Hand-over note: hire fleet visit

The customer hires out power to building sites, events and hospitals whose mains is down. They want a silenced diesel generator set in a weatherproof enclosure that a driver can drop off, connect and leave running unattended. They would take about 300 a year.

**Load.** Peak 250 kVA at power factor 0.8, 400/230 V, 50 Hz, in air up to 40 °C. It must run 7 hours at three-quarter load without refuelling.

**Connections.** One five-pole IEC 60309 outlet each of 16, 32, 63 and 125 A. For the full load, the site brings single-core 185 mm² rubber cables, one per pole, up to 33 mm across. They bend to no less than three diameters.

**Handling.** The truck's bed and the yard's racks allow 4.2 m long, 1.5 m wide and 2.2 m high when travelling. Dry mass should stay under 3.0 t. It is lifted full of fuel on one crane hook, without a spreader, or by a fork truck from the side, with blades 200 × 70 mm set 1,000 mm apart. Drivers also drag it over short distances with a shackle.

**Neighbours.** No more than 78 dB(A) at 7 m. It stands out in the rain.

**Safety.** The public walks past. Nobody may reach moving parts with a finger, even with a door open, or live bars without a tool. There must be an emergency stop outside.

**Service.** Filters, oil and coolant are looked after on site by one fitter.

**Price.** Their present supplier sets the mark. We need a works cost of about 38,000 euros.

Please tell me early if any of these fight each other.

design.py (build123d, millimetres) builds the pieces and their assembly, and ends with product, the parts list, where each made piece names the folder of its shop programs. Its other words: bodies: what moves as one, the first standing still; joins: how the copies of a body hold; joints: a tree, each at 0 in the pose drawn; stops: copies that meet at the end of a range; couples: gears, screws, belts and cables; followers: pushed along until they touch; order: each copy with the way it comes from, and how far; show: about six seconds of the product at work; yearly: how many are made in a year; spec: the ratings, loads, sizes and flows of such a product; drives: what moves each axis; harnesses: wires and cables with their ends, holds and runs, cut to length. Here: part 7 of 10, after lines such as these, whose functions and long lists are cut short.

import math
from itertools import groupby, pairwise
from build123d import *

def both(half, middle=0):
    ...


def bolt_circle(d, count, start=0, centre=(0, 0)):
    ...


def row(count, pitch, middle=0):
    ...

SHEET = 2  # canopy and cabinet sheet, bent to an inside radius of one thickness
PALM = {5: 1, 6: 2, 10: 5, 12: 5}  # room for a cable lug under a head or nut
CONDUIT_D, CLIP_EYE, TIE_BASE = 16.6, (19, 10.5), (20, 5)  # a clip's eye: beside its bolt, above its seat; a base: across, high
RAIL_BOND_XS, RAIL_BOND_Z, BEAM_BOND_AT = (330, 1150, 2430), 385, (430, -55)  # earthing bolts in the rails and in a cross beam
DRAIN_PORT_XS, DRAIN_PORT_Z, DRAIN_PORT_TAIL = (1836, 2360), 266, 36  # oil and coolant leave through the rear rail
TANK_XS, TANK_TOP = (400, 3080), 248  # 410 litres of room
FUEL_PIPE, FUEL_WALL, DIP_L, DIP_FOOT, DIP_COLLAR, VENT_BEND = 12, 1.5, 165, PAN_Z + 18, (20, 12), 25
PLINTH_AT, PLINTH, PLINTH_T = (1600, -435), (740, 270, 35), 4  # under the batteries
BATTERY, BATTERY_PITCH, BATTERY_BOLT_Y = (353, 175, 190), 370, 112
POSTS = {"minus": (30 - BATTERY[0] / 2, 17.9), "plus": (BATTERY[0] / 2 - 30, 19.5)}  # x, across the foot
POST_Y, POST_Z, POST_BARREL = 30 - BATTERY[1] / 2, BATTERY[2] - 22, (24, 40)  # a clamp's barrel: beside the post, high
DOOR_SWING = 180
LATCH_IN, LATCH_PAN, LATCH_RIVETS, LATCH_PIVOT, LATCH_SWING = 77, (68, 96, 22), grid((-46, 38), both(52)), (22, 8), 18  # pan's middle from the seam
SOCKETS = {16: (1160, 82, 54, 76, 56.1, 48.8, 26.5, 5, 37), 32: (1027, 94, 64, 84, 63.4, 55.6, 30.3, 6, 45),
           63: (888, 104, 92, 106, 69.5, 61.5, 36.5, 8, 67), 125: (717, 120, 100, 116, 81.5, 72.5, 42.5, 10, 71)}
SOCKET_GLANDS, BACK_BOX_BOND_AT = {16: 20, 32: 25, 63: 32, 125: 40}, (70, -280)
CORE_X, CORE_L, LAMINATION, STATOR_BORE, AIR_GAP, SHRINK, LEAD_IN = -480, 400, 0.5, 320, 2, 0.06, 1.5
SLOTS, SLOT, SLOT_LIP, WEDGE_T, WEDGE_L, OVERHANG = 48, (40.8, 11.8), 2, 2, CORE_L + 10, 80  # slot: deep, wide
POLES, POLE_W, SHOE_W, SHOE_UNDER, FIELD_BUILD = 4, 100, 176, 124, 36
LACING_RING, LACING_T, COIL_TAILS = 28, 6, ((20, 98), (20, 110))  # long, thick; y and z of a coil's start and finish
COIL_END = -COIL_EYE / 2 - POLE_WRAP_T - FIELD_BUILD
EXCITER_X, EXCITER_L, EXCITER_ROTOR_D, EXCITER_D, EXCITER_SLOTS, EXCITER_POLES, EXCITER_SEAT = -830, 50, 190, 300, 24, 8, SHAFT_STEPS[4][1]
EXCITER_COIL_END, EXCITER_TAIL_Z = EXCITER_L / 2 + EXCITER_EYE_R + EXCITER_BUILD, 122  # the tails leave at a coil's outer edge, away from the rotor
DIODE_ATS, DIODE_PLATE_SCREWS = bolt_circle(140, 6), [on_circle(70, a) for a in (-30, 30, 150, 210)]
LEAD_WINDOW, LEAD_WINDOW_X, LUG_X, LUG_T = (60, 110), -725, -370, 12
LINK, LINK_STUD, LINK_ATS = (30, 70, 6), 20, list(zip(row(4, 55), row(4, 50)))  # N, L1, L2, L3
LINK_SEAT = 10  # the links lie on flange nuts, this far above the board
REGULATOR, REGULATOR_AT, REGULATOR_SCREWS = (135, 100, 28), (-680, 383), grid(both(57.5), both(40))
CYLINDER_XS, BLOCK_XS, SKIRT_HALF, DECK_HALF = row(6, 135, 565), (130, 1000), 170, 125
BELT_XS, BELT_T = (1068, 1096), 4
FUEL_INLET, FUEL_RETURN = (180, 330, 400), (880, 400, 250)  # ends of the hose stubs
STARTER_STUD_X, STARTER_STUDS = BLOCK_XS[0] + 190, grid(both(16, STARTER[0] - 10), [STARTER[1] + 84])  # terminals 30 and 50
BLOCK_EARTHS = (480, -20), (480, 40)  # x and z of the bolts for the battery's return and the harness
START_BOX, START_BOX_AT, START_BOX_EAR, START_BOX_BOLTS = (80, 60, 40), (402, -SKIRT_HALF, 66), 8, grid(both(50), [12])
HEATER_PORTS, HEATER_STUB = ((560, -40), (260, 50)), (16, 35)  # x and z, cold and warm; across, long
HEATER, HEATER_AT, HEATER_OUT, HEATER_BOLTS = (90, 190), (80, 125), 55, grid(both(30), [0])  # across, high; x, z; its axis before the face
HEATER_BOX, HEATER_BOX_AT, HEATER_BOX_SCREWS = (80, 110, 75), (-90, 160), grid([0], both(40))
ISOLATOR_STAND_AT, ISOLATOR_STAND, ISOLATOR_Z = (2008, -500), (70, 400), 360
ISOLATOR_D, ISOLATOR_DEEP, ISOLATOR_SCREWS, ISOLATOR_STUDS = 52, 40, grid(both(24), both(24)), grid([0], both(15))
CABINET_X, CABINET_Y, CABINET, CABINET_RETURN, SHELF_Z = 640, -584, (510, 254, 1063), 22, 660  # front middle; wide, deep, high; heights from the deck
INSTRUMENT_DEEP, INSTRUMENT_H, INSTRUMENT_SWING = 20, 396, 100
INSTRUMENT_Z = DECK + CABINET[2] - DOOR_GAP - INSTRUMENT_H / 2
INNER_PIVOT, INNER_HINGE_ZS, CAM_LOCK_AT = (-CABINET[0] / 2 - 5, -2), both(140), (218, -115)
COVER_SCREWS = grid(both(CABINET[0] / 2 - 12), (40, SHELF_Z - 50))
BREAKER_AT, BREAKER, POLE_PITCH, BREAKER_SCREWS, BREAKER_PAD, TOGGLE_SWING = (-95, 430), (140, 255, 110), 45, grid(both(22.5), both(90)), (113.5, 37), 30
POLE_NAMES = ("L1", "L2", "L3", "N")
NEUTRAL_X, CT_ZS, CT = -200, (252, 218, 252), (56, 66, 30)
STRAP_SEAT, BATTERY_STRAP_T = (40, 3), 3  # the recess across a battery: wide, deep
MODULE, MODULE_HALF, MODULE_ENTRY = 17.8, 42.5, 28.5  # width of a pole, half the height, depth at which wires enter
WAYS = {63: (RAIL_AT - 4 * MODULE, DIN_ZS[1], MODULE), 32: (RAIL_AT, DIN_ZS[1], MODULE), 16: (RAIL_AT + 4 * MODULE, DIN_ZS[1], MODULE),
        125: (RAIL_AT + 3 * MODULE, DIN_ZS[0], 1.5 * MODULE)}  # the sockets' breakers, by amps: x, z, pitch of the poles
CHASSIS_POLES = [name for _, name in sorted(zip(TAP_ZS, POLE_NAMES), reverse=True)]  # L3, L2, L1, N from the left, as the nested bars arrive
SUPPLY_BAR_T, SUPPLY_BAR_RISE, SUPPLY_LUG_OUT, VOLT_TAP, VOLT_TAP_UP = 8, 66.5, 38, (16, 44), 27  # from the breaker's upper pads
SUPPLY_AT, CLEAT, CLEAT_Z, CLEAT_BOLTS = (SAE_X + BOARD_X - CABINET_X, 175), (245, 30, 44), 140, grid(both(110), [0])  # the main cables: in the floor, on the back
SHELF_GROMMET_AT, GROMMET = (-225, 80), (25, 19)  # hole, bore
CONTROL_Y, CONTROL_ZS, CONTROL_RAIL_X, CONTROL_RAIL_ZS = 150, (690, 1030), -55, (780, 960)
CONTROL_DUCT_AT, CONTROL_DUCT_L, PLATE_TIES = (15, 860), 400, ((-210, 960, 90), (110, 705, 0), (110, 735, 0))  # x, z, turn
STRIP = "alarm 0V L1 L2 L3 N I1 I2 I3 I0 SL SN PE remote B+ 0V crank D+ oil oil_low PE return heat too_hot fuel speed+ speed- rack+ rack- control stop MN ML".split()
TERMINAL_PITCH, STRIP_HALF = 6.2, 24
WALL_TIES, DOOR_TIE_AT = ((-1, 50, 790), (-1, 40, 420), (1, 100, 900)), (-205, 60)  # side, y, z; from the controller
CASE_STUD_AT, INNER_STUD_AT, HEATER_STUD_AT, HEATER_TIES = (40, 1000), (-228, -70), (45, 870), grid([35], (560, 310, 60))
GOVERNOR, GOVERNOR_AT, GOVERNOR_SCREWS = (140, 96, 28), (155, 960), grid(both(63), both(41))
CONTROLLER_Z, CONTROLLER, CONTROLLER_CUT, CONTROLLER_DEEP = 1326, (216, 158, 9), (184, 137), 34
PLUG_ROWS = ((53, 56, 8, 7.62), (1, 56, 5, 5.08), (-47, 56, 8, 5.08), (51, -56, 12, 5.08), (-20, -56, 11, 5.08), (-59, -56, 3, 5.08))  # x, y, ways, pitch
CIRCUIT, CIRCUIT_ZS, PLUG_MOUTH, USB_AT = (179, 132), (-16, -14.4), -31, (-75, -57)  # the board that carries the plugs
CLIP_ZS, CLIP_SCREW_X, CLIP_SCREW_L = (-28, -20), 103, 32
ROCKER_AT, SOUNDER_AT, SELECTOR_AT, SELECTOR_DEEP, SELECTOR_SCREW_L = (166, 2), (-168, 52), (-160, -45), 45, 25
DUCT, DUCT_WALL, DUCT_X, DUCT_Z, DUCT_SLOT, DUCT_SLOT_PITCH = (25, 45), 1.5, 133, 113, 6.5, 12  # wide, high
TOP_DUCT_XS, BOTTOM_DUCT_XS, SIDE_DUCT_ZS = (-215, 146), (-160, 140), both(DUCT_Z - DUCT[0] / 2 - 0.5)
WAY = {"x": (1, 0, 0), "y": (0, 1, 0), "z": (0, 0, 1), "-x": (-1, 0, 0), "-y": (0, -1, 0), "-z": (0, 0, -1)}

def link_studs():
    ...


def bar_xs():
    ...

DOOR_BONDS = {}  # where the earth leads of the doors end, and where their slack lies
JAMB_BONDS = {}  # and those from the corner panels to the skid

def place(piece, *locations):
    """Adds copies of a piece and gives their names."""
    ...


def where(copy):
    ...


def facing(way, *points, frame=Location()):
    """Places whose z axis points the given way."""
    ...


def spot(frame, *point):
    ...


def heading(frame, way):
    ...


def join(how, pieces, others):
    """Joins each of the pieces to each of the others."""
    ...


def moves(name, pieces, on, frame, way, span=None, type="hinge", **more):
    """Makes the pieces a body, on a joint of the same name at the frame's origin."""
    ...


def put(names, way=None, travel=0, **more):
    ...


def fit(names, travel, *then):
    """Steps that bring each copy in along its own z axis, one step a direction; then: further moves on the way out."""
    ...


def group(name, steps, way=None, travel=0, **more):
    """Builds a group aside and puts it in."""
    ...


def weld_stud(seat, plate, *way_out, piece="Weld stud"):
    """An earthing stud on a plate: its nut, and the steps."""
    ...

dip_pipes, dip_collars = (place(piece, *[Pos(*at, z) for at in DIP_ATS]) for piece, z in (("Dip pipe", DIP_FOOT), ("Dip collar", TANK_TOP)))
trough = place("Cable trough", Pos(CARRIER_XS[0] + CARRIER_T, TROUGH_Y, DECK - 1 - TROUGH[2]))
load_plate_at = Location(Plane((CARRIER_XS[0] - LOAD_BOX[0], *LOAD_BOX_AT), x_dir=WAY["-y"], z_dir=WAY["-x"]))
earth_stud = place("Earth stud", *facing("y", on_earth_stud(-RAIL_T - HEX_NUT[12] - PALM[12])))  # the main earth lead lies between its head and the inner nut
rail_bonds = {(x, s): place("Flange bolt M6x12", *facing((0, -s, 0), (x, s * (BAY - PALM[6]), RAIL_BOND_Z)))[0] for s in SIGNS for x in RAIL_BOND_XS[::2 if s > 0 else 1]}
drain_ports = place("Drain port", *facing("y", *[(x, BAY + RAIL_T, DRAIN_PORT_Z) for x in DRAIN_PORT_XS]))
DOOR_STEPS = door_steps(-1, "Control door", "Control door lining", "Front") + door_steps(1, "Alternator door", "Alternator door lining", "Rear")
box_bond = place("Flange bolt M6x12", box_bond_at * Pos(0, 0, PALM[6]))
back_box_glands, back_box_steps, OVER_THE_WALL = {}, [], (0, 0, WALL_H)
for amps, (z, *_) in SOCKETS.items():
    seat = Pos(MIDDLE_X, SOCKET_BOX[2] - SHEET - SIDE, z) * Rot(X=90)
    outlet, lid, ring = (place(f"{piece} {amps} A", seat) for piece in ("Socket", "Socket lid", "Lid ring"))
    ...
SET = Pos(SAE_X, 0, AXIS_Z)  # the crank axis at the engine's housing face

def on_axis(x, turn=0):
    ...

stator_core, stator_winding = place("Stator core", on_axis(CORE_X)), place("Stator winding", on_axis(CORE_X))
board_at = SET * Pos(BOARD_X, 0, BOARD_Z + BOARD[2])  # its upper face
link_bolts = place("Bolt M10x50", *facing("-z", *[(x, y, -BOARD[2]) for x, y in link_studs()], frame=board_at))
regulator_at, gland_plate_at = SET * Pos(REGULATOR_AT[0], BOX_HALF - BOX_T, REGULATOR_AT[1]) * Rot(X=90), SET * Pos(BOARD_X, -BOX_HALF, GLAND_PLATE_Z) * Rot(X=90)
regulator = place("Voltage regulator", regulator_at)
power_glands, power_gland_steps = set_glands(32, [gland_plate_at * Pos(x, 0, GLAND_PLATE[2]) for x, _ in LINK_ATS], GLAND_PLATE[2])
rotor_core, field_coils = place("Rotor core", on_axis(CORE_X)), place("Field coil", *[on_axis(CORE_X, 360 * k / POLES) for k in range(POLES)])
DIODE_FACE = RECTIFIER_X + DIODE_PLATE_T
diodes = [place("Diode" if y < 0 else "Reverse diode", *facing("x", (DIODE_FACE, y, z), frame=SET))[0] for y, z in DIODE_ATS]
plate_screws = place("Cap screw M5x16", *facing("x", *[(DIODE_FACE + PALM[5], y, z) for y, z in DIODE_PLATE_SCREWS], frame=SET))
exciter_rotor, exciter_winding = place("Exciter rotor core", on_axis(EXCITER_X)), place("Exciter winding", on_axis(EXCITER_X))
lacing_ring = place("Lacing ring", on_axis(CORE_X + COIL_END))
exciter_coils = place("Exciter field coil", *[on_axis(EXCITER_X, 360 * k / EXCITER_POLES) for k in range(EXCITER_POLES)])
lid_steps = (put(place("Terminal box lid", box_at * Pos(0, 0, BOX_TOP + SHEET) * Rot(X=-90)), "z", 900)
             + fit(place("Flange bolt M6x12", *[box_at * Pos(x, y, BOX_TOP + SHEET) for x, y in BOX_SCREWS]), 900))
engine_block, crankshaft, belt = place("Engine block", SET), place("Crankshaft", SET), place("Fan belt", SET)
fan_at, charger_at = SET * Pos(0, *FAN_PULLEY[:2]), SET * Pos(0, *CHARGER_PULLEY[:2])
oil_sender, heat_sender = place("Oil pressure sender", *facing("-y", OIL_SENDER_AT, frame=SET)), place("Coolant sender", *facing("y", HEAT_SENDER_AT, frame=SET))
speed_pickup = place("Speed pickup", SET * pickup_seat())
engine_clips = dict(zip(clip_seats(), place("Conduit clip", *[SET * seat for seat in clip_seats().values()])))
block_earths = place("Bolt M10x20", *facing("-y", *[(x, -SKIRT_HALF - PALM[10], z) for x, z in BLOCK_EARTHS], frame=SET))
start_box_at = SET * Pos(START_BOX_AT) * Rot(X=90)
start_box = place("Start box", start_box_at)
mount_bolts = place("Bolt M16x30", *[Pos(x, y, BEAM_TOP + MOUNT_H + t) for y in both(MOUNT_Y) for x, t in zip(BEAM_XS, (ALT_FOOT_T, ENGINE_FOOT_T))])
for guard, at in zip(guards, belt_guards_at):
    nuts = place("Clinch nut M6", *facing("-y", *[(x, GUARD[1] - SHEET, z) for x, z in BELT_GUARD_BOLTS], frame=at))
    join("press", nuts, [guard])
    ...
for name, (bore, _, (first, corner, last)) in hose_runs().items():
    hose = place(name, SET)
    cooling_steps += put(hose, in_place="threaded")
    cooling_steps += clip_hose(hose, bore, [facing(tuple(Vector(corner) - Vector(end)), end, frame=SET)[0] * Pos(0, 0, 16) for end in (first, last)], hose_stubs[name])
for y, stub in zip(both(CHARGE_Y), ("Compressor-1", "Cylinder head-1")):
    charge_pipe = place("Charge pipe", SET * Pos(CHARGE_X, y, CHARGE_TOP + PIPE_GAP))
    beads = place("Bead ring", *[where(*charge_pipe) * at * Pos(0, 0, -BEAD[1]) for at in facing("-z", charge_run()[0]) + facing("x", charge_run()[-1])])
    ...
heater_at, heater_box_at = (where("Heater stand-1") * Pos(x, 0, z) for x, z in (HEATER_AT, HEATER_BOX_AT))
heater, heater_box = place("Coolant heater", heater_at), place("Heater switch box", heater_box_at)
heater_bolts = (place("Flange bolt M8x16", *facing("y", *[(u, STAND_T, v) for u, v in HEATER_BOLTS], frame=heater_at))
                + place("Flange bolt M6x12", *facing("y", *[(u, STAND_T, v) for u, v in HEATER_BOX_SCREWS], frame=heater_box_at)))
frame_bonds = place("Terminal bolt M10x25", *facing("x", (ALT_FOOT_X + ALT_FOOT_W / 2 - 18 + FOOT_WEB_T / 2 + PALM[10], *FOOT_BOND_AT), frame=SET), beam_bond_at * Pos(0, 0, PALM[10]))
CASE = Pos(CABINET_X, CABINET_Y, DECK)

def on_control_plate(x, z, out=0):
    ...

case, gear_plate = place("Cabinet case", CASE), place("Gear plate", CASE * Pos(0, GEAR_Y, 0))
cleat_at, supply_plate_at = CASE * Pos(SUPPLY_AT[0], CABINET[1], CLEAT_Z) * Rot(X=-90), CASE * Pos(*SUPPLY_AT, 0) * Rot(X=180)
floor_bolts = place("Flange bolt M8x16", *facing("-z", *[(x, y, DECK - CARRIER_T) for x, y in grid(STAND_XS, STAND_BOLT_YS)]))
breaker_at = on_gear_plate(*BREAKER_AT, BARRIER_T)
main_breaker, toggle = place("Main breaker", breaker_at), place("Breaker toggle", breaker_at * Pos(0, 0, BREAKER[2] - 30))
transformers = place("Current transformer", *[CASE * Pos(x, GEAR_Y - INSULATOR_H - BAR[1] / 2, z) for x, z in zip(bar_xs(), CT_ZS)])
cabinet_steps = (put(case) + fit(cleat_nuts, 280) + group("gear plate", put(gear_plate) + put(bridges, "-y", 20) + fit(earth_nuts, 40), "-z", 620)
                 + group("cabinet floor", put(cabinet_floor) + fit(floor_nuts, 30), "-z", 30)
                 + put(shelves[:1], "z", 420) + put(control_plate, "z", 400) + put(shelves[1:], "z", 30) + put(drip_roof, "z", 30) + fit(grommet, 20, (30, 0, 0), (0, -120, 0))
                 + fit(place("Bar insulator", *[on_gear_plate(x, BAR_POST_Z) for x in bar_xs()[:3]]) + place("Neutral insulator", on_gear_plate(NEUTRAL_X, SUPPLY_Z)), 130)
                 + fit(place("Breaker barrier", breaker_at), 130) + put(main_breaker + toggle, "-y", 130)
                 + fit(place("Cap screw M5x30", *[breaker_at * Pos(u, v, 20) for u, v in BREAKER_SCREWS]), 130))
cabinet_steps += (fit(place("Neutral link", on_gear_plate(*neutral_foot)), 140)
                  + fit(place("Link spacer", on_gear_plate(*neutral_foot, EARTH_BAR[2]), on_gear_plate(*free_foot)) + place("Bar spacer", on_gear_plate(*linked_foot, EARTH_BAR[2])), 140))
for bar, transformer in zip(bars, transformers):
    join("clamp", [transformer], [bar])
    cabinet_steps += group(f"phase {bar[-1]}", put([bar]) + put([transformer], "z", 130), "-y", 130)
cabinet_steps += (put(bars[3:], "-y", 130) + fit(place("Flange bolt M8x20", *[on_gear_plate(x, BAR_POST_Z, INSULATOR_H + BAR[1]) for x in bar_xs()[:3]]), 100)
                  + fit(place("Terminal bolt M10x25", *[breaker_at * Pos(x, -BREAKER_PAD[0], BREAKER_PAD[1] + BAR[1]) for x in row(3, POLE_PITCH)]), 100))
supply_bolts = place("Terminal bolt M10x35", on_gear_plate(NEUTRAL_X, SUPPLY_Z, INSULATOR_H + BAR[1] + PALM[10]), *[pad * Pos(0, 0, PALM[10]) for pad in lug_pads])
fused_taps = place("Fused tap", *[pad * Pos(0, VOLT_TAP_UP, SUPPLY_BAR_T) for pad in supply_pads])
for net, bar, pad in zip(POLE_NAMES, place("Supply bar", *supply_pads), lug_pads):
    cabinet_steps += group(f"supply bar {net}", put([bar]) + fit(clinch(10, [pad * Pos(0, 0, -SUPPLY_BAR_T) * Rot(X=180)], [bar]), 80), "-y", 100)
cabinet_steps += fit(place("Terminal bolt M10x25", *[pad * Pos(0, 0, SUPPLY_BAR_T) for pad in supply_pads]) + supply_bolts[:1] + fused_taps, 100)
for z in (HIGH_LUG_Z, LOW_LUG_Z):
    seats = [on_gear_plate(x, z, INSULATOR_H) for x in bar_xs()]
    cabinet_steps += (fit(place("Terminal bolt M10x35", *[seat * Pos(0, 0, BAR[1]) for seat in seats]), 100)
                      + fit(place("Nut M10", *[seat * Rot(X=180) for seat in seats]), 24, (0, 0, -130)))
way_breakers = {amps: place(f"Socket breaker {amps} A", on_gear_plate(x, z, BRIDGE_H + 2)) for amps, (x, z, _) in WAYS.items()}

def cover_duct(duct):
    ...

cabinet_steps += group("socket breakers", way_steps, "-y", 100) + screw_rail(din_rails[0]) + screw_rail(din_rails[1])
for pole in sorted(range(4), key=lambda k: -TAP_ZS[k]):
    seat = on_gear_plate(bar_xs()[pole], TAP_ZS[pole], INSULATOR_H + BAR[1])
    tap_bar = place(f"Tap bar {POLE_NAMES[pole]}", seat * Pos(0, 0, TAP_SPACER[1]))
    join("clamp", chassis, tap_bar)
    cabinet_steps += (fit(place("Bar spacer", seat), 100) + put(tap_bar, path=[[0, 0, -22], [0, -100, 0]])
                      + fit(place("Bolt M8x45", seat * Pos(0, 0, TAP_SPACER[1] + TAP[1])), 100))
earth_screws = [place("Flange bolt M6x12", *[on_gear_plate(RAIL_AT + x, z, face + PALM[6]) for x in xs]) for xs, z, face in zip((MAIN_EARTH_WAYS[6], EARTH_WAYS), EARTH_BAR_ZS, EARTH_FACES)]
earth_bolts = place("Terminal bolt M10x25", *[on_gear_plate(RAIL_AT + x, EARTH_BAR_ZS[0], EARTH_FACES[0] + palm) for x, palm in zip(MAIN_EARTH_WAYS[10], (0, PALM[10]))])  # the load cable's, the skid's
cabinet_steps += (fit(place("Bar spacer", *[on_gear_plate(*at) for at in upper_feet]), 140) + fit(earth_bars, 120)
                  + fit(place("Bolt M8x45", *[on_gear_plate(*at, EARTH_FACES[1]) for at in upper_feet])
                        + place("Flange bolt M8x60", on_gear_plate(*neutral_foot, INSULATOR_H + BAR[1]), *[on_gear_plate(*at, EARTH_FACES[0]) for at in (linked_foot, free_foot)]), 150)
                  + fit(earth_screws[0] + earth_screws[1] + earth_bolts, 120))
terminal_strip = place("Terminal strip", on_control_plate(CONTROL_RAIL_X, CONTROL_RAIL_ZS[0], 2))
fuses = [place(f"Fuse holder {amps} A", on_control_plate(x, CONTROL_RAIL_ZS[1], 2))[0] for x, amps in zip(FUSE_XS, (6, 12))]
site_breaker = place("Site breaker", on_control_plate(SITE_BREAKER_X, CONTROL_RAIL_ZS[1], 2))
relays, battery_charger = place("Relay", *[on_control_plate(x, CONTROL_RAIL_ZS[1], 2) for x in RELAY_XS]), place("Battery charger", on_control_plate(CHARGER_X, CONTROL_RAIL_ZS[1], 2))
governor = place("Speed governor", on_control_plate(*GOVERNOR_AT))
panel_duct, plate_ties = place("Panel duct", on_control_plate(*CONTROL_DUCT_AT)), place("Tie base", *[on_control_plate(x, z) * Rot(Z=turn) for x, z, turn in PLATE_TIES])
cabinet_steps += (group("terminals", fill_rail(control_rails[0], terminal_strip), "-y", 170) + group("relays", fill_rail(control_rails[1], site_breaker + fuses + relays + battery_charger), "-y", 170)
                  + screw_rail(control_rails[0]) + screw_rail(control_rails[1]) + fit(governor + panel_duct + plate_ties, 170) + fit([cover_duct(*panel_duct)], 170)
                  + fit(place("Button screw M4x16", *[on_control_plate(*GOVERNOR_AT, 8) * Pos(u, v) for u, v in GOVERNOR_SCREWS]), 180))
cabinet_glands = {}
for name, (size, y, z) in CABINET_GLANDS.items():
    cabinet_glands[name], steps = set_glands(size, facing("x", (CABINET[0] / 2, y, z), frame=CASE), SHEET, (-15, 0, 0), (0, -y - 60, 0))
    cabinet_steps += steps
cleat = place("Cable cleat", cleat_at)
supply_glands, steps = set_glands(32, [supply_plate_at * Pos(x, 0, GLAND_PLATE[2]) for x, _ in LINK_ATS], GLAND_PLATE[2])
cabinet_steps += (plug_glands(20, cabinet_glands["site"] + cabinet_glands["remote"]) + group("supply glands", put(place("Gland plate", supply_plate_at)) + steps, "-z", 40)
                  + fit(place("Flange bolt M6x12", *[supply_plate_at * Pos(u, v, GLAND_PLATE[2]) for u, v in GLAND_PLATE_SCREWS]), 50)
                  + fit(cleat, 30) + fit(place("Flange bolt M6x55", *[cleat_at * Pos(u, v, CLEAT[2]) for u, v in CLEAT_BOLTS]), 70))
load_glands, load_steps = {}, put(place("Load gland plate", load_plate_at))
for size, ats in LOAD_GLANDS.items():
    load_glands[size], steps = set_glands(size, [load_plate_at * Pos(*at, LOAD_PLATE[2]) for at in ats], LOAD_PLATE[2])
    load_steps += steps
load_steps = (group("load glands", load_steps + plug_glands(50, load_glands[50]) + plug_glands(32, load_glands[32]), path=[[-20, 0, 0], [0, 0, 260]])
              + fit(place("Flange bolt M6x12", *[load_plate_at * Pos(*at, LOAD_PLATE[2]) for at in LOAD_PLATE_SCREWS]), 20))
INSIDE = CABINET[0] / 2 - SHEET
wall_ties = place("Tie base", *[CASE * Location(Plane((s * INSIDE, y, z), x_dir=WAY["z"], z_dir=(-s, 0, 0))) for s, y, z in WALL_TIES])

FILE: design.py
case_nut, case_stud_steps = weld_stud(*facing("x", (-INSIDE, *CASE_STUD_AT), frame=CASE), case, (30, 0, 0), (0, -100, 0))
heater_nut, heater_stud_steps = weld_stud(*facing("-x", (INSIDE, *HEATER_STUD_AT), frame=CASE), case, (-30, 0, 0), (0, -100, 0))
heater_ties = place("Tie base", *[CASE * Location(Plane((CABINET[0] / 2, y, z), x_dir=WAY["z"], z_dir=WAY["x"])) for y, z in HEATER_TIES])
join("glue", heater_ties, case)  # self-adhesive
cabinet_steps += fit(wall_ties, 30, (0, -140, 0)) + fit(heater_ties, 60) + case_stud_steps + heater_stud_steps
COVER_STEPS = put(place("Breaker cover", CASE), "-y", 100) + fit(place("Button screw M4", *facing("-y", *[(x, -SHEET, z) for x, z in COVER_SCREWS], frame=CASE)), 100)

instrument_at = Pos(CABINET_X, CABINET_Y - INSTRUMENT_DEEP, INSTRUMENT_Z)
controller_at, cam_at = instrument_at * Pos(0, 0, CONTROLLER_Z - INSTRUMENT_Z) * Rot(X=90), instrument_at * Rot(X=90) * Pos(*CAM_LOCK_AT)
rocker_at, sounder_at, selector_at = (controller_at * Pos(*at) for at in (ROCKER_AT, SOUNDER_AT, SELECTOR_AT))
inner_hinges = [instrument_at * Pos(*INNER_PIVOT, z) for z in INNER_HINGE_ZS]
instrument_door, inner_leaves, inner_knuckles = place("Instrument door", instrument_at), place("Inner hinge leaf", *inner_hinges), place("Inner hinge knuckle", *inner_hinges)
controller = place("Controller", controller_at) + place("Controller display", controller_at)
controller += place("Controller circuit", controller_at) + place("Controller cover", controller_at) + place("Controller USB", controller_at * Pos(*USB_AT))
controller_plugs = place("Controller plugs", controller_at)
clips_at = [controller_at * Rot(Z=turn) for turn in (0, 180)]
controller_clips = place("Controller clip", *clips_at) + place("Clip screw", *[at * Pos(CLIP_SCREW_X, 0, -SHEET - CLIP_SCREW_L) * Rot(X=180) for at in clips_at])
rocker_housing, rocker = place("Rocker housing", rocker_at), place("Rocker", rocker_at)
selector_head, selector_handle, selector_contacts = (place(f"Selector {piece}", selector_at) for piece in ("head", "handle", "contacts"))
selector_contacts += place("Selector screw", selector_at * Pos(0, 0, -SELECTOR_DEEP) * Rot(X=180))
sounder, cam_body, cam_tongue = place("Sounder", sounder_at), place("Cam lock body", cam_at), place("Cam lock tongue", cam_at)
device_nuts = place("Sounder nut", sounder_at) + place("Selector nut", selector_at) + place("Cam lock nut", cam_at)
duct_at = controller_at * Pos(0, 0, -SHEET)
ducts = (place("Top duct", duct_at * Pos(sum(TOP_DUCT_XS) / 2, DUCT_Z) * Rot(X=180)) + place("Bottom duct", duct_at * Pos(sum(BOTTOM_DUCT_XS) / 2, -DUCT_Z) * Rot(X=180))
         + place("Side duct", *[duct_at * Pos(x, 0) * Rot(X=180) * Rot(Z=90) for x in both(DUCT_X)]))
duct_covers = [cover_duct(duct) for duct in ducts]
join("weld", inner_knuckles, instrument_door)
join("weld", inner_leaves, case)
instrument_seal = place("Instrument door seal", instrument_at)
door_tie = place("Tie base", duct_at * Pos(*DOOR_TIE_AT) * Rot(X=180) * Rot(Z=90))
inner_nut, inner_stud_steps = weld_stud(duct_at * Pos(*INNER_STUD_AT) * Rot(X=180), instrument_door, (0, 50, 0))
DOOR_BONDS["Instrument door"] = inner_nut, case_nut
join("glue", ducts + door_tie + instrument_seal, instrument_door)  # self-adhesive
join("snap", rocker_housing, instrument_door)
join("glue", controller[1:2], controller[:1])
moves("instrument door", instrument_door + inner_knuckles + controller + controller_plugs + controller_clips + rocker_housing + selector_head + selector_contacts
      + sounder + cam_body + device_nuts + ducts + duct_covers + door_tie + instrument_seal + [step["put"][0] for step in inner_stud_steps],
      "frame", inner_hinges[0], "-z", [0, INSTRUMENT_SWING], after={"control door latch": LATCH_SWING, "control door": DOOR_SWING, "cam lock": 90})
moves("cam lock", cam_tongue, "instrument door", cam_at, "z", [0, 90], holds_by=cam_body + cam_tongue)
moves("power rocker", rocker, "instrument door", rocker_at, "-x", [0, 16], holds_by=rocker_housing + rocker)
moves("selector", selector_handle, "instrument door", selector_at, "-z", [0, 90], holds_by=selector_head + selector_handle)
instrument_steps = (put(instrument_door) + put(inner_leaves + inner_knuckles, "-x", 20) + put(controller, "-y", 50)
                    + put(controller_clips + controller_plugs, "y", 50) + put(rocker_housing + rocker, "-y", 50)
                    + put(selector_head + selector_handle, "-y", 50) + put(sounder + cam_body, "-y", 70) + put(device_nuts, "y", 60) + put(selector_contacts + cam_tongue, "y", 60)
                    + put(ducts[:2], "y", 60) + put(ducts[2:] + door_tie, "y", 60) + put(duct_covers, "y", 60) + inner_stud_steps + put(instrument_seal, "y", 60))
cabinet_steps += group("instruments", instrument_steps, path=[[-12, 0, 0], [0, -80, 0]])

batteries_at = [Pos(x, PLINTH_AT[1], TANK_TOP + PLINTH[2]) for x in both(BATTERY_PITCH / 2, PLINTH_AT[0])]
batteries, battery_straps = place("Battery", *batteries_at), place("Battery strap", *batteries_at)
post_clamps = [place(f"Post clamp {pole}", at * Pos(x, POST_Y, POST_Z))[0] for at in batteries_at for pole, (x, _) in POSTS.items()]
join("clamp", post_clamps[:2], batteries[:1])
join("clamp", post_clamps[2:], batteries[1:])
isolator_at = where("Isolator stand-1") * Pos(0, 0, ISOLATOR_Z) * Rot(X=90)
isolator, isolator_handle = place("Isolator body", isolator_at), place("Isolator handle", isolator_at)
moves("battery isolator", isolator_handle, "frame", isolator_at, "z", [0, 90], holds_by=isolator + isolator_handle)
ELECTRIC_STEPS = (group("cabinet", cabinet_steps, path=[[0, 0, 45], [0, -400, 0]]) + fit(floor_bolts[:1], 42, (0, 60, 0), (-100, 0, 0)) + fit(floor_bolts[1:2], 20, (0, 60, 0))
                  + fit(floor_bolts[2:], 20, (90, 0, 0), (0, 0, 70), (0, -340, 0)) + fit(supply_bolts[1:], 28, (0, -80, 0)) + load_steps + lid_steps
                  + put(isolator + isolator_handle, "-y", 200) + fit(place("Button screw M4", *[isolator_at * Pos(u, v, 5) for u, v in ISOLATOR_SCREWS]), 160)
                  + put(batteries, path=[[0, 0, 150], [0, -320, 0]]) + put(battery_straps, path=[[0, 0, 200], [0, -360, 0]])
                  + fit(place("Flange bolt M8x16", *[at * Pos(0, y, BATTERY_STRAP_T) for at in batteries_at for y in both(BATTERY_BOLT_Y)]), 220) + fit(post_clamps, 40, (0, -320, 0)))


# ================================================================ wiring

HARNESSES = []
PHASE_COLOURS = dict(zip(POLE_NAMES, ("brown", "black", "grey", "blue")))
ORIGIN, WORLD = (0, 0, 0), Location()

# Free lengths from each end or hold to the next, in the order of the runs
FREE_LENGTHS = {
    "Stator lead N": [193], "Main cable N": [102, 565, 410, 1050], "Stator lead L1": [265], "Main cable L1": [156, 565, 410, 780], "Stator lead L2": [330],
    "Main cable L2": [208, 565, 410, 785], "Stator lead L3": [455], "Main cable L3": [260, 565, 410, 785], "Socket feeder 16 A": [155, 130, 300, 145],
    "Socket feeder 32 A": [250, 185, 260, 140], "Socket feeder 63 A": [360, 255, 325, 130], "Socket feeder 125 A": [180, 180, 310, 129], "Main earth lead": [630, 380],
    "Alternator bond": [290], "Socket box bond": [290], "Front intake corner bond": [510], "Front discharge panel bond": [510], "Rear intake corner bond": [510],
    "Rear discharge panel bond": [510], "Control door bond": [305], "Front engine door bond": [320], "Alternator door bond": [320], "Rear engine door bond": [320],
    "Instrument door bond": [190], "Battery link": [140], "Battery cable": [157], "Starter cable": [640], "Battery return": [605], "Start box feed": [145],
    "Solenoid lead": [78], "Fuel supply hose": [910], "Fuel return hose": [775], "Heater inlet hose": [555], "Heater outlet hose": [395], "Oil drain hose": [370],
    "Coolant drain hose": [470], "Heater cable": [130], "Regulator leads": [48, 128, 172, 265], "Exciter link 1": [108], "Exciter link 2": [108], "Exciter link 3": [108],
    "Exciter link 4": [108], "Exciter link 5": [108], "Exciter link 6": [108], "Exciter link 7": [108],
    "Field link 1": [53, 48.5, 48.5, 53], "Field link 2": [58, 48.5, 48.5, 54], "Field link 3": [53, 48.5, 48.5, 53],
    "Field lead R+": [64, 48.5, 60], "Field lead R-": [56, 60], "Exciter lead 1": [62], "Exciter lead 2": [62], "Exciter lead 3": [62], "Exciter lead 4": [62], "Exciter lead 5": [62],
    "Exciter lead 6": [62], "Panel loom": [70, 70, 70, 75, 38, 105, 41, 50, 70, 70, 70, 185, 25, 50, 175, 45, 50, 52, 90, 25, 66, 29, 125, 260, 145, 54, 54, 56, 54, 60, 54, 56,
    54, 54, 56, 55, 54, 56, 54, 54, 54, 60, 54, 54, 58, 58, 60, 59, 24, 24, 24, 12, 12, 24, 25, 12, 12, 12, 12, 103, 25, 12, 32, 32, 32, 33, 33, 70, 24, 24, 12, 38, 125, 110],
    "Sensing loom": [105, 125, 150, 100, 29, 29, 39, 65, 50, 12, 105, 51, 17, 35, 56, 50, 75, 140, 200],
    "Engine harness, starter side": [195, 180, 525, 260, 88, 71, 140, 165, 175, 225, 390],
    "Engine harness, pump side": [135, 195, 575, 315, 181, 105, 170, 280, 51, 125, 660, 375, 590], "Stop button lead": [390, 140, 325, 75, 75],
    "Heater supply": [280, 120, 255, 253, 253, 390, 283, 283, 480],
}


class Harness:
    """A pin is named for its net, and a wire joins it to the last pin of that net. nets: the wire and the amps of each."""

    def __init__(self, name, after, nets):
        self.nets, self.last, self.lengths = nets, {}, iter(FREE_LENGTHS.get(name, ()))
        self.ends, self.holds, self.runs, self.wires, self.cables = {}, {}, [], [], []
        HARNESSES.append({"name": name, **({"after": after} if after else {}), "ends": self.ends, "holds": self.holds, "runs": self.runs, "wires": self.wires, "cables": self.cables})

    def end(self, name, on, by, frame, out, pins, row=None, **more):
        """row: the axis of a ring's stud."""
        places = {net: spot(frame, *at) for net, at in pins.items()}
        self.ends[name] = {"on": on, "by": by, "at": [round(sum(v) / len(v), 3) for v in zip(*places.values())], "out": heading(frame, out), "pins": places,
                           **({"row": heading(frame, row)} if row else {}), **more}
        for net in pins:
            if net in self.last and net in self.nets:
                self.wires.append([net, self.last[net], f"{name}.{net}", *self.nets[net]])
            self.last[net] = f"{name}.{net}"
        return name

    def hold(self, name, frame, at, along, **how):
        self.holds[name] = {**how, "at": spot(frame, *at), "along": heading(frame, along)}
        return name

    def gland(self, copy):
        return self.hold(copy, where(copy), (0, 0, 24), "z", by=copy)

    def clip(self, copy):
        return self.hold(copy, where(copy), (0, *CLIP_EYE), "x", by=copy)

    def tie(self, copy, d):
        return self.hold(copy, where(copy), (0, 0, TIE_BASE[1] + d / 2), "x", tie=copy)

    def fork(self, at, along, frame=WORLD):
        return self.hold(f"fork {len(self.holds) + 1}", frame, at, along)

    def run(self, *stops, **how):
        via = [item for stop in stops[:-1] for item in ([stop, next(self.lengths, 0)] if isinstance(stop, str) else [list(stop)])]
        self.runs.append({"via": [*via, stops[-1]], **how})

    def foot(self, name, line, aside=0):
        """The slot of a duct, whose middle line is the x axis of a frame, that lies nearest to an end; aside: so far toward that end."""
        x, y, _ = (line.inverse() * Pos(Vector(self.ends[name]["at"]) + Vector(self.ends[name]["out"]) * 20)).position
        return spot(line, DUCT_SLOT_PITCH * round(x / DUCT_SLOT_PITCH), math.copysign(aside, y), 0)

    def branch(self, names, line, slot=True):
        """A fork on a line, and the runs from some ends to it, through a slot of the duct."""
        fork = self.fork(self.foot(names[0], line), tuple(heading(line, "x")))
        for name in names:
            self.run(name, *([self.foot(name, line, DUCT[0] / 2)] if slot else []), fork)
        return fork

    def comb(self, first, line, names, last, slot=True, **how):
        """A trunk along a line, between the stops first and last, with a branch to each end."""
        self.run(*first, *[self.branch(list(alike), line, slot) for _, alike in groupby(names, lambda name: self.foot(name, line))], *last, **how)


def lead(name, after, net, wire, first, last, *points, **how):
    """One wire between two ends, each (copy, terminal, frame, way out, place, and a ring's axis)."""
    single = Harness(name, after, {net: wire})
    a, b = (single.end(tip, on, by, frame, out, {net: at}, *row) for tip, (on, by, frame, out, at, *row) in zip("ab", (first, last)))
    single.run(a, *points, b, **how)


def under_head(bolt, d, out):
    """The end of a lead whose ring lies under the head of a bolt or under a nut; out is in the product's frame."""
    return bolt, f"ring M{d}", WORLD, out, spot(where(bolt), 0, 0, -PALM[d]), tuple(heading(where(bolt), "z"))


def ring(harness, name, net, bolt, d, out, **more):
    on, by, frame, out, at, axis = under_head(bolt, d, out)
    return harness.end(name, on, by, frame, out, {net: at}, axis, **more)


# ---------------------------------------------------------------- power: stator, terminal links, main breaker, sockets

WINDING_TOP, POWER_LUG = STATOR_BORE / 2 + 56, {"mm2": 185}  # tube lugs 185 mm2 for M10, DIN 46235
for k, net in enumerate(("N", *POLE_NAMES[:3])):
    wire, y = {net: (f"185 mm2 silicone {PHASE_COLOURS[net]}", 397)}, row(4, 24)[k]
    stator_lead = Harness(f"Stator lead {net}", "@terminal board", wire)
    start = stator_lead.end("winding", stator_winding[0], "lead", SET, "z", {net: (LEAD_WINDOW_X, y, math.sqrt(WINDING_TOP ** 2 - y ** 2))})
    stator_lead.run(start, stator_lead.end("link", link_bolts[2 * k + 1], "ring M10", board_at, "-x", {net: (*link_studs()[2 * k + 1], LINK_SEAT + LINK[2])}, "z", **POWER_LUG))
    main = Harness(f"Main cable {net}", "@cabinet", wire)
    main.run(main.end("link", link_bolts[2 * k], "ring M10", board_at, "-y", {net: (*link_studs()[2 * k], LINK_SEAT + LINK[2])}, "z", **POWER_LUG), main.gland(power_glands[k]),
             main.hold("cleat", cleat_at, (LINK_ATS[k][0], 0, CLEAT[2] / 2), "y", by=cleat[0]), spot(supply_plate_at, LINK_ATS[k][0], -70, 115), main.gland(supply_glands[k]),
             spot(CASE, bar_xs()[k - 1], 205, 520), ring(main, "breaker", net, supply_bolts[k], 10, "y" if k else "z", **POWER_LUG))

for k, (amps, (live, earth)) in enumerate({16: (2.5, 2.5), 32: (6, 6), 63: (16, 16), 125: (35, 16)}.items()):
    feeder = Harness(f"Socket feeder {amps} A", f"Gland nut M{SOCKET_GLANDS[125]}-1",
                     {**{net: (f"{live} mm2 silicone {colour}", amps if net != "N" else 0) for net, colour in PHASE_COLOURS.items()}, "PE": (f"{earth} mm2 silicone green-yellow", 0)})
    (breaker,), socket, up = way_breakers[amps], f"Socket {amps} A-1", 1 if amps < 125 else -1
    poles = feeder.end("breaker", breaker, "ferrule", where(breaker), (0, up, 0), {net: (x, up * MODULE_HALF, MODULE_ENTRY) for net, x in zip(CHASSIS_POLES, row(4, WAYS[amps][2]))})
    earthing = ring(feeder, "earth", "PE", earth_screws[up > 0][4 - k], 6, "z")
    tubes = zip(("PE", *POLE_NAMES[::-1]), bolt_circle(SOCKETS[amps][6], 5, -90))  # IEC 60309: seen from the front, L1, L2, L3 and N follow the earth clockwise
    outlet = feeder.end("socket", socket, "ferrule", where(socket), "-z", {net: (*at, -0.6 * SOCKETS[amps][8]) for net, at in tubes})
    inner, outer = feeder.gland(cabinet_glands[amps][0]), feeder.gland(back_box_glands[amps][0])
    feeder.run(poles, inner, cover="ties")
    feeder.run(earthing, inner)
    feeder.run(inner, outer, cover="sleeve")
    feeder.run(outer, outlet)


# ---------------------------------------------------------------- earthing

BOND, BOX_BOND, DOOR_BOND = ((f"{mm2} mm2 flex green-yellow", 0) for mm2 in (95, 16, 6))
main_earth = Harness("Main earth lead", "@load glands", {"PE": BOND})
main_earth.run(ring(main_earth, "bar", "PE", earth_bolts[1], 10, "-z"), *[spot(where(*trough), x, -40, z) for x, z in ((215, 110), (70, 120))], main_earth.gland(load_glands[25][0]),
               spot(load_plate_at, 105, -5, 130), ring(main_earth, "skid", "PE", earth_stud[0], 12, "-x"))
lead("Alternator bond", frame_bonds[-1], "PE", BOND, under_head(frame_bonds[0], 10, "y"), under_head(frame_bonds[1], 10, "z"))
lead("Socket box bond", box_bond[0], "PE", BOX_BOND, under_head(box_bond[0], 6, "-z"), under_head(rail_bonds[RAIL_BOND_XS[1], -1], 6, "z"))
for name, (nut, bolt) in JAMB_BONDS.items():  # on the door's lug
    lead(f"{name} bond", None, "PE", DOOR_BOND, (nut, "ring M6", WORLD, "-z", spot(where(nut), 0, 0, -PALM[6] / 2), tuple(heading(where(nut), "z"))), under_head(bolt, 6, "z"))
for name, (lower, upper, *loop) in DOOR_BONDS.items():
    lead(f"{name} bond", None, "PE", DOOR_BOND, under_head(lower, 6, "z"), under_head(upper, 6, "-z"), *loop)


# ---------------------------------------------------------------- batteries, fuel and coolant heater

STARTER_CABLE = "70 mm2 flex"
minus_1, plus_1, minus_2, plus_2 = ((clamp, "solder", where(clamp), "z", (0, -POST_BARREL[0], POST_BARREL[1])) for clamp in post_clamps)
lead("Battery link", post_clamps[-1], "12V", (f"{STARTER_CABLE} black", 45), plus_1, minus_2)
switch_in, switch_out = ((isolator[0], "ring M10", isolator_at, "-x", (*at, -ISOLATOR_DEEP), "-z") for at in ISOLATOR_STUDS)
lead("Battery cable", post_clamps[-1], "24V", (f"{STARTER_CABLE} red", 45), plus_2, switch_in)
lead("Starter cable", post_clamps[-1], "B+", (f"{STARTER_CABLE} red", 45), switch_out, ("Starter-1", "ring M10", SET, "-y", (STARTER_STUD_X, *STARTER_STUDS[0]), "x"))
lead("Battery return", post_clamps[-1], "0V", (f"{STARTER_CABLE} black", 45), minus_1, under_head(block_earths[0], 10, "-z"))
lead("Start box feed", post_clamps[-1], "B+", ("16 mm2 silicone red", 45), ("Starter-1", "ring M10", SET, "z", (STARTER_STUD_X + PALM[10], *STARTER_STUDS[0]), "x"),
     (start_box[0], "lead", start_box_at, "z", (20, 0, START_BOX[2])))
lead("Solenoid lead", post_clamps[-1], "solenoid", ("6 mm2 flex black", 10), ("Starter-1", "ring M10", SET, "z", (STARTER_STUD_X + 6, *STARTER_STUDS[1]), "x"),
     (start_box[0], "lead", start_box_at, "z", (-20, 20, START_BOX[2])))

for name, dip_pipe, piece, stub in zip(("Fuel supply hose", "Fuel return hose"), dip_pipes, ("Fuel inlet pipe-1", "Fuel return pipe-1"), (FUEL_INLET, FUEL_RETURN)):
    hose = Harness(name, mount_bolts[-1], {})
    hose.run(hose.end("tank", dip_pipe, "fitting", where(dip_pipe), "z", {"1": (2, 0, DIP_L)}), hose.end("engine", piece, "fitting", SET * Pos(2, 0, 0), "-z", {"1": stub}))
    hose.cables.append({"kind": "NBR fuel hose", "d": 19, "from": "tank", "to": "engine"})

heater_stubs = ("-y", (2, -HEATER_OUT - HEATER[0] / 2 - HEATER_STUB[1], 60 - HEATER[1] / 2)), ("z", (2, -HEATER_OUT, HEATER[1] / 2 + HEATER_STUB[1]))
for name, (x, z), (out, stub) in zip(("Heater inlet hose", "Heater outlet hose"), HEATER_PORTS, heater_stubs):
    hose = Harness(name, heater_bolts[-1], {})
    hose.run(hose.end("heater", heater[0], "fitting", heater_at, out, {"1": stub}), hose.end("engine", engine_block[0], "fitting", SET, "y", {"1": (x + 2, SKIRT_HALF + HEATER_STUB[1], z)}))
    hose.cables.append({"kind": "EPDM coolant hose", "d": 23, "from": "heater", "to": "engine"})
for k, (name, port) in enumerate(zip(("Oil drain hose", "Coolant drain hose"), drain_ports)):
    hose, valve = Harness(name, heater_bolts[-1], {}), f"Drain valve-{k + 1}"
    hose.run(hose.end("valve", valve, "fitting", where(valve), "z", {"1": (2, 0, 70)}), hose.end("port", port, "fitting", where(port), "-z", {"1": (2, 0, -DRAIN_PORT_TAIL)}))
    hose.cables.append({"kind": "EPDM coolant hose" if k else "NBR oil hose", "d": 22, "from": "valve", "to": "port"})
heating = Harness("Heater cable", heater_bolts[-1], {})
heating.run(heating.end("box", heater_box[0], "lead", heater_box_at, "-z", {net: (x, -HEATER_OUT, -HEATER_BOX[1] / 2 - 16) for net, x in zip(("HL", "HN", "PE"), row(3, 2))}),
            heating.end("heater", heater[0], "lead", heater_at, "-x", {net: (-HEATER[0] / 2 - 20, y, 20 - HEATER[1] / 2) for net, y in zip(("HL", "HN", "PE"), row(3, 2, -HEATER_OUT))}))
heating.cables.append({"kind": "3x1.5 rubber cable", "d": 8, "from": "box", "to": "heater",
                       "cores": [[net, net, net, colour, amps] for net, colour, amps in (("HL", "brown", 6.5), ("HN", "blue", 6.5), ("PE", "green-yellow", 0))]})


# ---------------------------------------------------------------- excitation: stator taps, regulator, exciter, diodes, main field

exciting = Harness("Regulator leads", "@terminal board", {"7": ("1 mm2 silicone brown", 3), "8": ("1 mm2 silicone black", 3), "F1": ("1 mm2 silicone red", 2.5), "F2": ("1 mm2 silicone blue", 2.5)})
taps = exciting.end("taps", stator_winding[0], "lead", SET, "-x", {net: (CORE_X - CORE_L / 2 - OVERHANG, y, 190) for net, y in zip("78", both(3, 44))})
field_fork = exciting.fork((-778, 44, 228), "z", SET)
exciting.run(taps, field_fork)
for net, coil, y in (("F1", exciter_coils[0], 8), ("F2", exciter_coils[-1], 8)):
    exciting.run(exciting.end(net, coil, "lead", where(coil), "x", {net: (EXCITER_COIL_END, y, EXCITER_TAIL_Z)}), field_fork)
avr = exciting.end("regulator", regulator[0], "ferrule", regulator_at, "-y", {net: (x, 8 - REGULATOR[1] / 2, 15) for net, x in zip(exciting.nets, row(4, 10))})
exciting.run(field_fork, spot(SET, LEAD_WINDOW_X - 21, 38, 245), spot(SET, LEAD_WINDOW_X - 21, 38, 285), spot(SET, REGULATOR_AT[0] - 10, 140, 290), avr, cover="sleeve")
# Like coils are joined finish to finish and start to start, so that north and south poles alternate
for k, pair in enumerate(pairwise(exciter_coils)):
    lead(f"Exciter link {k + 1}", exciter_coils[-1], f"E{k + 1}", exciting.nets["F1"], *[(coil, "lead", where(coil), "x", (EXCITER_COIL_END, 8 if k % 2 else -8, EXCITER_TAIL_Z)) for coil in pair])

FIELD_WIRE, LACED_R, LINK_LANE, LEAD_LANE = ("6 mm2 silicone red", 43), SHOE_UNDER - LACING_T - 2.8, -15, -23  # the lanes lie so far from the coils' ends
TAIL_ANGLE = round(math.degrees(math.atan2(*COIL_TAILS[1][::-1])))


def laced(name, after, net, first, last, lane, angles):
    """A lead of the rotor, laced into the ring with glass tape at the angles given, and varnished."""
    wire = Harness(name, after, {net: FIELD_WIRE})
    a, b = (wire.end(tip, on, by, frame, out, {net: at}, *row) for tip, (on, by, frame, out, at, *row) in zip("ab", (first, last)))
    wire.run(a, *[wire.hold(f"lacing {k + 1}", where(*lacing_ring) * Rot(X=angle), (lane, LACED_R, 0), "z", by="tape", on=lacing_ring[0]) for k, angle in enumerate(angles)], b)


coil_ends = [(coil, "lead", where(coil), "-x", (COIL_END, *at)) for k, coil in enumerate(field_coils) for at in COIL_TAILS[::-1 if k % 2 else 1]]  # in and out, by turns
for k in range(POLES - 1):
    laced(f"Field link {k + 1}", lacing_ring[0], f"R{k + 1}", *coil_ends[2 * k + 1:2 * k + 3], LINK_LANE, row(3, 24, TAIL_ANGLE + 360 * (k + 0.5) / POLES))
# Each field lead ends in a tinned lug on its diode plate, under the screw that the varistor leaves free
for net, coil_end, k, lacings in (("R+", coil_ends[0], 2, (104, 128)), ("R-", coil_ends[-1], 1, (8,))):
    outward = tuple(Vector(0, *DIODE_PLATE_SCREWS[k]).normalized())
    laced(f"Field lead {net}", "@rectifier", net, coil_end, under_head(plate_screws[k], 5, outward), LEAD_LANE, lacings)
for k, (net, diode) in enumerate(zip("UVWUVW", diodes)):
    lead(f"Exciter lead {k + 1}", "@exciter armature", net, ("4 mm2 silicone black", 25), (exciter_winding[0], "lead", on_axis(EXCITER_X, 60 * k), (0.8, 0.6, 0), (EXCITER_L / 2 + 17, 91, 0)),
         (diode, "solder", on_axis(DIODE_FACE, 60 * k), "y", (20, DIODE_ATS[0][0] + 2, 0)))


# ---------------------------------------------------------------- control: 24 V, with the controller's sensing

SIGNAL, FEED, RETURN = "0.75 mm2 flex black", "0.75 mm2 flex red", "1.5 mm2 flex green"
CONTROL_NETS = {**{net: (f"0.75 mm2 flex {colour}", 0.1) for net, colour in PHASE_COLOURS.items()},
                **{net: (f"1 mm2 flex {colour}", 5) for net, colour in zip(("I1", "I2", "I3", "I0"), PHASE_COLOURS.values())},
                **dict.fromkeys("stop run start alarm horn remote oil oil_low heat too_hot fuel return speed+ speed-".split(), (SIGNAL, 0.1)),
                **dict.fromkeys("supply switched control D+".split(), (FEED, 0.5)), **dict.fromkeys(("governor", "rack+", "rack-"), ("1.5 mm2 flex red", 3)),
                "B+": ("2.5 mm2 flex red", 5), "fused": ("2.5 mm2 flex red", 5), "crank": ("1.5 mm2 flex black", 1), "0V": (RETURN, 4), "charge": ("10 mm2 silicone red", 45),
                "PE": ("0.75 mm2 flex green-yellow", 0.1), **dict.fromkeys(("SL", "ML"), ("1.5 mm2 flex brown", 7)), **dict.fromkeys(("SN", "MN"), ("1.5 mm2 flex blue", 7))}


def on_strip(harness, side, first, last):
    """Neighbouring ways of the terminal strip: side 1, above, is the panel's, and -1 the field's. The fuel sender's return is bridged to PE."""
    ways = [(net, x) for net, x in zip(STRIP[first:last], row(len(STRIP), TERMINAL_PITCH)[first:]) if side < 0 or net != "return"]
    return harness.end(f"X {STRIP[first]}", terminal_strip[0], "ferrule", where(terminal_strip[0]), (0, side, 0), {net: (x, side * STRIP_HALF, MODULE_ENTRY) for net, x in ways})


panel = Harness("Panel loom", "@instruments", CONTROL_NETS)


def on_device(copy, side, *nets):
    return panel.end(f"{copy} {nets[0]}", copy, "ferrule", where(copy), (0, side, 0), {net: (x, side * MODULE_HALF, MODULE_ENTRY) for net, x in zip(nets, row(len(nets), 12))})


def on_controller(plug, first, *nets):
    x, y, ways, pitch = PLUG_ROWS[plug]
    return panel.end(f"controller {nets[0]}", controller_plugs[0], "ferrule", controller_at, "-z", {net: (u, y, PLUG_MOUTH) for net, u in zip(nets, row(ways, -pitch, x)[first:])})


top_line, bottom_line, hinge_line, latch_line, middle_line = (where(duct) * Pos(0, 0, DUCT[1] / 2) for duct in ducts + panel_duct)
above_line = on_control_plate(0, CONTROL_RAIL_ZS[1] + 78, MODULE_ENTRY + 2)
speed = [panel.end(nets[0], governor[0], "ferrule", where(governor[0]), "-y", {net: (x, 8 - GOVERNOR[1] / 2, 15) for net, x in zip(nets, both(5, middle))})
         for nets, middle in zip((("governor", "0V"), ("rack+", "rack-"), ("speed+", "speed-")), row(3, 20))]
upper = [on_device(copy, 1, *nets) for copy, *nets in ((battery_charger[0], "fused", "0V"), (relays[1], "fused", "crank"), (relays[0], "fused", "governor"),
                                                       *zip(fuses[::-1], ("fused", "fused")), (site_breaker[0], "SL", "SN"))]
ways = [on_strip(panel, 1, *span) for span in pairwise((0, 2, 6, 10, 14, 15, 16, 18, 22, 25, 27, 29, 31, 33))]
lower = [on_device(copy, -1, *nets) for copy, *nets in ((battery_charger[0], "ML", "MN"), (relays[1], "start", "0V"), (relays[0], "run", "0V"), (site_breaker[0], "ML", "MN"), *zip(fuses, ("supply", "B+")))]
horn = [panel.end(f"sounder {net}", sounder[0], "ferrule", sounder_at, (0, side, 0), {net: (0, 9.5 * side, -44)}) for net, side in (("horn", -1), ("0V", 1))]
switch = panel.end("rocker", rocker_housing[0], "spade 6.3", rocker_at, "-z", {"supply": (0, 0, -29), "switched": (0, -10.5, -29)})
key_in, key_out = (panel.end(f"selector {net}", selector_contacts[0], "ferrule", selector_at, (0, side, 0), {net: (0, 19 * side, -37)}) for net, side in (("switched", 1), ("control", -1)))
volts, amps, inputs = on_controller(0, 0, *POLE_NAMES), on_controller(1, 0, "I1", "I2", "I3", "I0"), on_controller(2, 0, "oil_low", "too_hot", "remote")
power, outputs, senders = on_controller(3, 0, "0V", "control", "stop", "run"), on_controller(3, 4, "start", "D+", "alarm", "horn"), on_controller(4, 0, "PE", "oil", "heat", "fuel")

corner, crossing = panel.fork((-DUCT_Z, 0, 0), "y", hinge_line), panel.fork((-CONTROL_DUCT_L / 2 - 25, 0, 0), "x", middle_line)
panel.comb([], top_line, [volts, amps, inputs], [corner], cover="ties")
knee = panel.branch([key_out], hinge_line)
panel.comb([panel.branch([switch], latch_line), spot(latch_line, DUCT_Z, 0, 0)], bottom_line, [power, outputs, senders], [spot(hinge_line, DUCT_Z, 0, 0), knee], cover="ties")
panel.comb([knee], hinge_line, [key_in, *horn], [corner])
panel.run(corner, spot(duct_at, DOOR_TIE_AT[0] + 5, DUCT_Z - 5, -DUCT[1] / 2), panel.tie(door_tie[0], 14))
panel.run(door_tie[0], panel.tie(wall_ties[0], 14), crossing, cover="spiral")
panel.comb([crossing], middle_line, sorted(ways + lower + speed, key=lambda name: panel.ends[name]["at"][0]), [], cover="ties")
panel.comb([upper[0]], above_line, upper[1:], [panel.tie(plate_ties[0], 9), crossing], slot=False, cover="ties")

sensing = Harness("Sensing loom", "@cabinet", CONTROL_NETS)
through_shelf = sensing.fork((*SHELF_GROMMET_AT, SHELF_Z + 45), "z", CASE)
for span in pairwise((0, 2, 6, 10)):
    sensing.run(on_strip(sensing, -1, *span), through_shelf)
pads = [sensing.end(net, tap, "lead", where(tap), "z", {net: (0, 0, VOLT_TAP[1])}) for net, tap in zip(POLE_NAMES, fused_taps)]
pads.insert(0, sensing.end("shunt trip", main_breaker[0], "lead", breaker_at, "y", {net: (5 - BREAKER[0] / 2, BREAKER[1] / 2, z) for net, z in zip(STRIP, both(2, BREAKER[2] - 18))}))
coils = [sensing.end(ct, ct, "lead", where(ct), "z", {net: (x, -CT[1] / 2 + 8, CT[2]) for net, x in zip((f"I{k + 1}", "I0"), both(4))}) for k, ct in enumerate(transformers)]
coils.insert(0, sensing.end("N", supply_bolts[0], "ring M10", where(supply_bolts[0]), "-x", {"N": (0, 0, -1)}, "z"))
under_shelf = sensing.fork((*SHELF_GROMMET_AT, SHELF_Z - 50), "z", CASE)
sensing.run(through_shelf, under_shelf, cover="sleeve")
for (*nearer, farthest), line, then in ((pads, CASE * Pos(0, 10, BREAKER_AT[1] + 162), []), (coils, CASE * Pos(0, 40, 296), [sensing.tie(wall_ties[1], 6)])):
    sensing.comb([farthest], line, nearer[::-1], [*then, under_shelf], slot=False)

CONDUIT = "conduit 12"
front = Harness("Engine harness, starter side", post_clamps[-1], CONTROL_NETS)
entry, at_starter = front.gland(cabinet_glands["front"][0]), front.fork((385, -SKIRT_HALF - 15, 135), "x", SET)
front.run(on_strip(front, -1, 14, 21), front.tie(plate_ties[1], 9), entry, cover="ties")
front.run(entry, front.clip(engine_clips["entry"]), front.clip(engine_clips["starter"]), at_starter, cover=CONDUIT)
front.run(at_starter, front.end("start box", start_box[0], "lead", start_box_at, "y", {net: (30, START_BOX[1] / 2, z) for net, z in zip(("B+", "charge", "crank", "0V"), row(4, 6, 26))}))
for net, rise, out in (("0V", 0, "z"), ("PE", 2.5, "-x")):
    front.run(at_starter, front.end(f"block {net}", block_earths[1], "ring M10", SET, out, {net: (BLOCK_EARTHS[1][0], -SKIRT_HALF - rise, BLOCK_EARTHS[1][1])}, "-y"))
front.run(at_starter, front.end("oil sender", oil_sender[0], "spade 6.3", where(oil_sender[0]), "z", {"oil": (-8, 0, 52), "oil_low": (8, 0, 52)}))
dynamo = front.end("charging alternator", "Charging alternator-1", "screw", charger_at, "-x", {net: (BELT_XS[0] - 195, 20, z) for net, z in (("charge", -25), ("D+", -10))})
front.run(at_starter, front.clip(engine_clips["charger"]), spot(SET, 750, -145, 235), dynamo, cover=CONDUIT)

rear = Harness("Engine harness, pump side", post_clamps[-1], CONTROL_NETS)
entry, at_pickup, at_pump = rear.gland(cabinet_glands["rear"][0]), rear.fork((70, 270, 150), "x", SET), rear.fork((520, SKIRT_HALF + 12, 135), "x", SET)
rear.run(on_strip(rear, -1, 21, 29), rear.tie(plate_ties[2], 9), entry, cover="ties")
rear.run(entry, rear.clip(engine_clips["rise"]), spot(SET, 12, 0, 290), rear.clip(engine_clips["fall"]), at_pickup, cover=CONDUIT)
rear.run(at_pickup, rear.end("pickup", speed_pickup[0], "lead", where(speed_pickup[0]), "z", {"speed+": (-2, 0, 36), "speed-": (2, 0, 36)}), cover="twisted")
rear.run(at_pickup, rear.clip(engine_clips["filters"]), rear.clip(engine_clips["pump"]), at_pump, cover=CONDUIT)
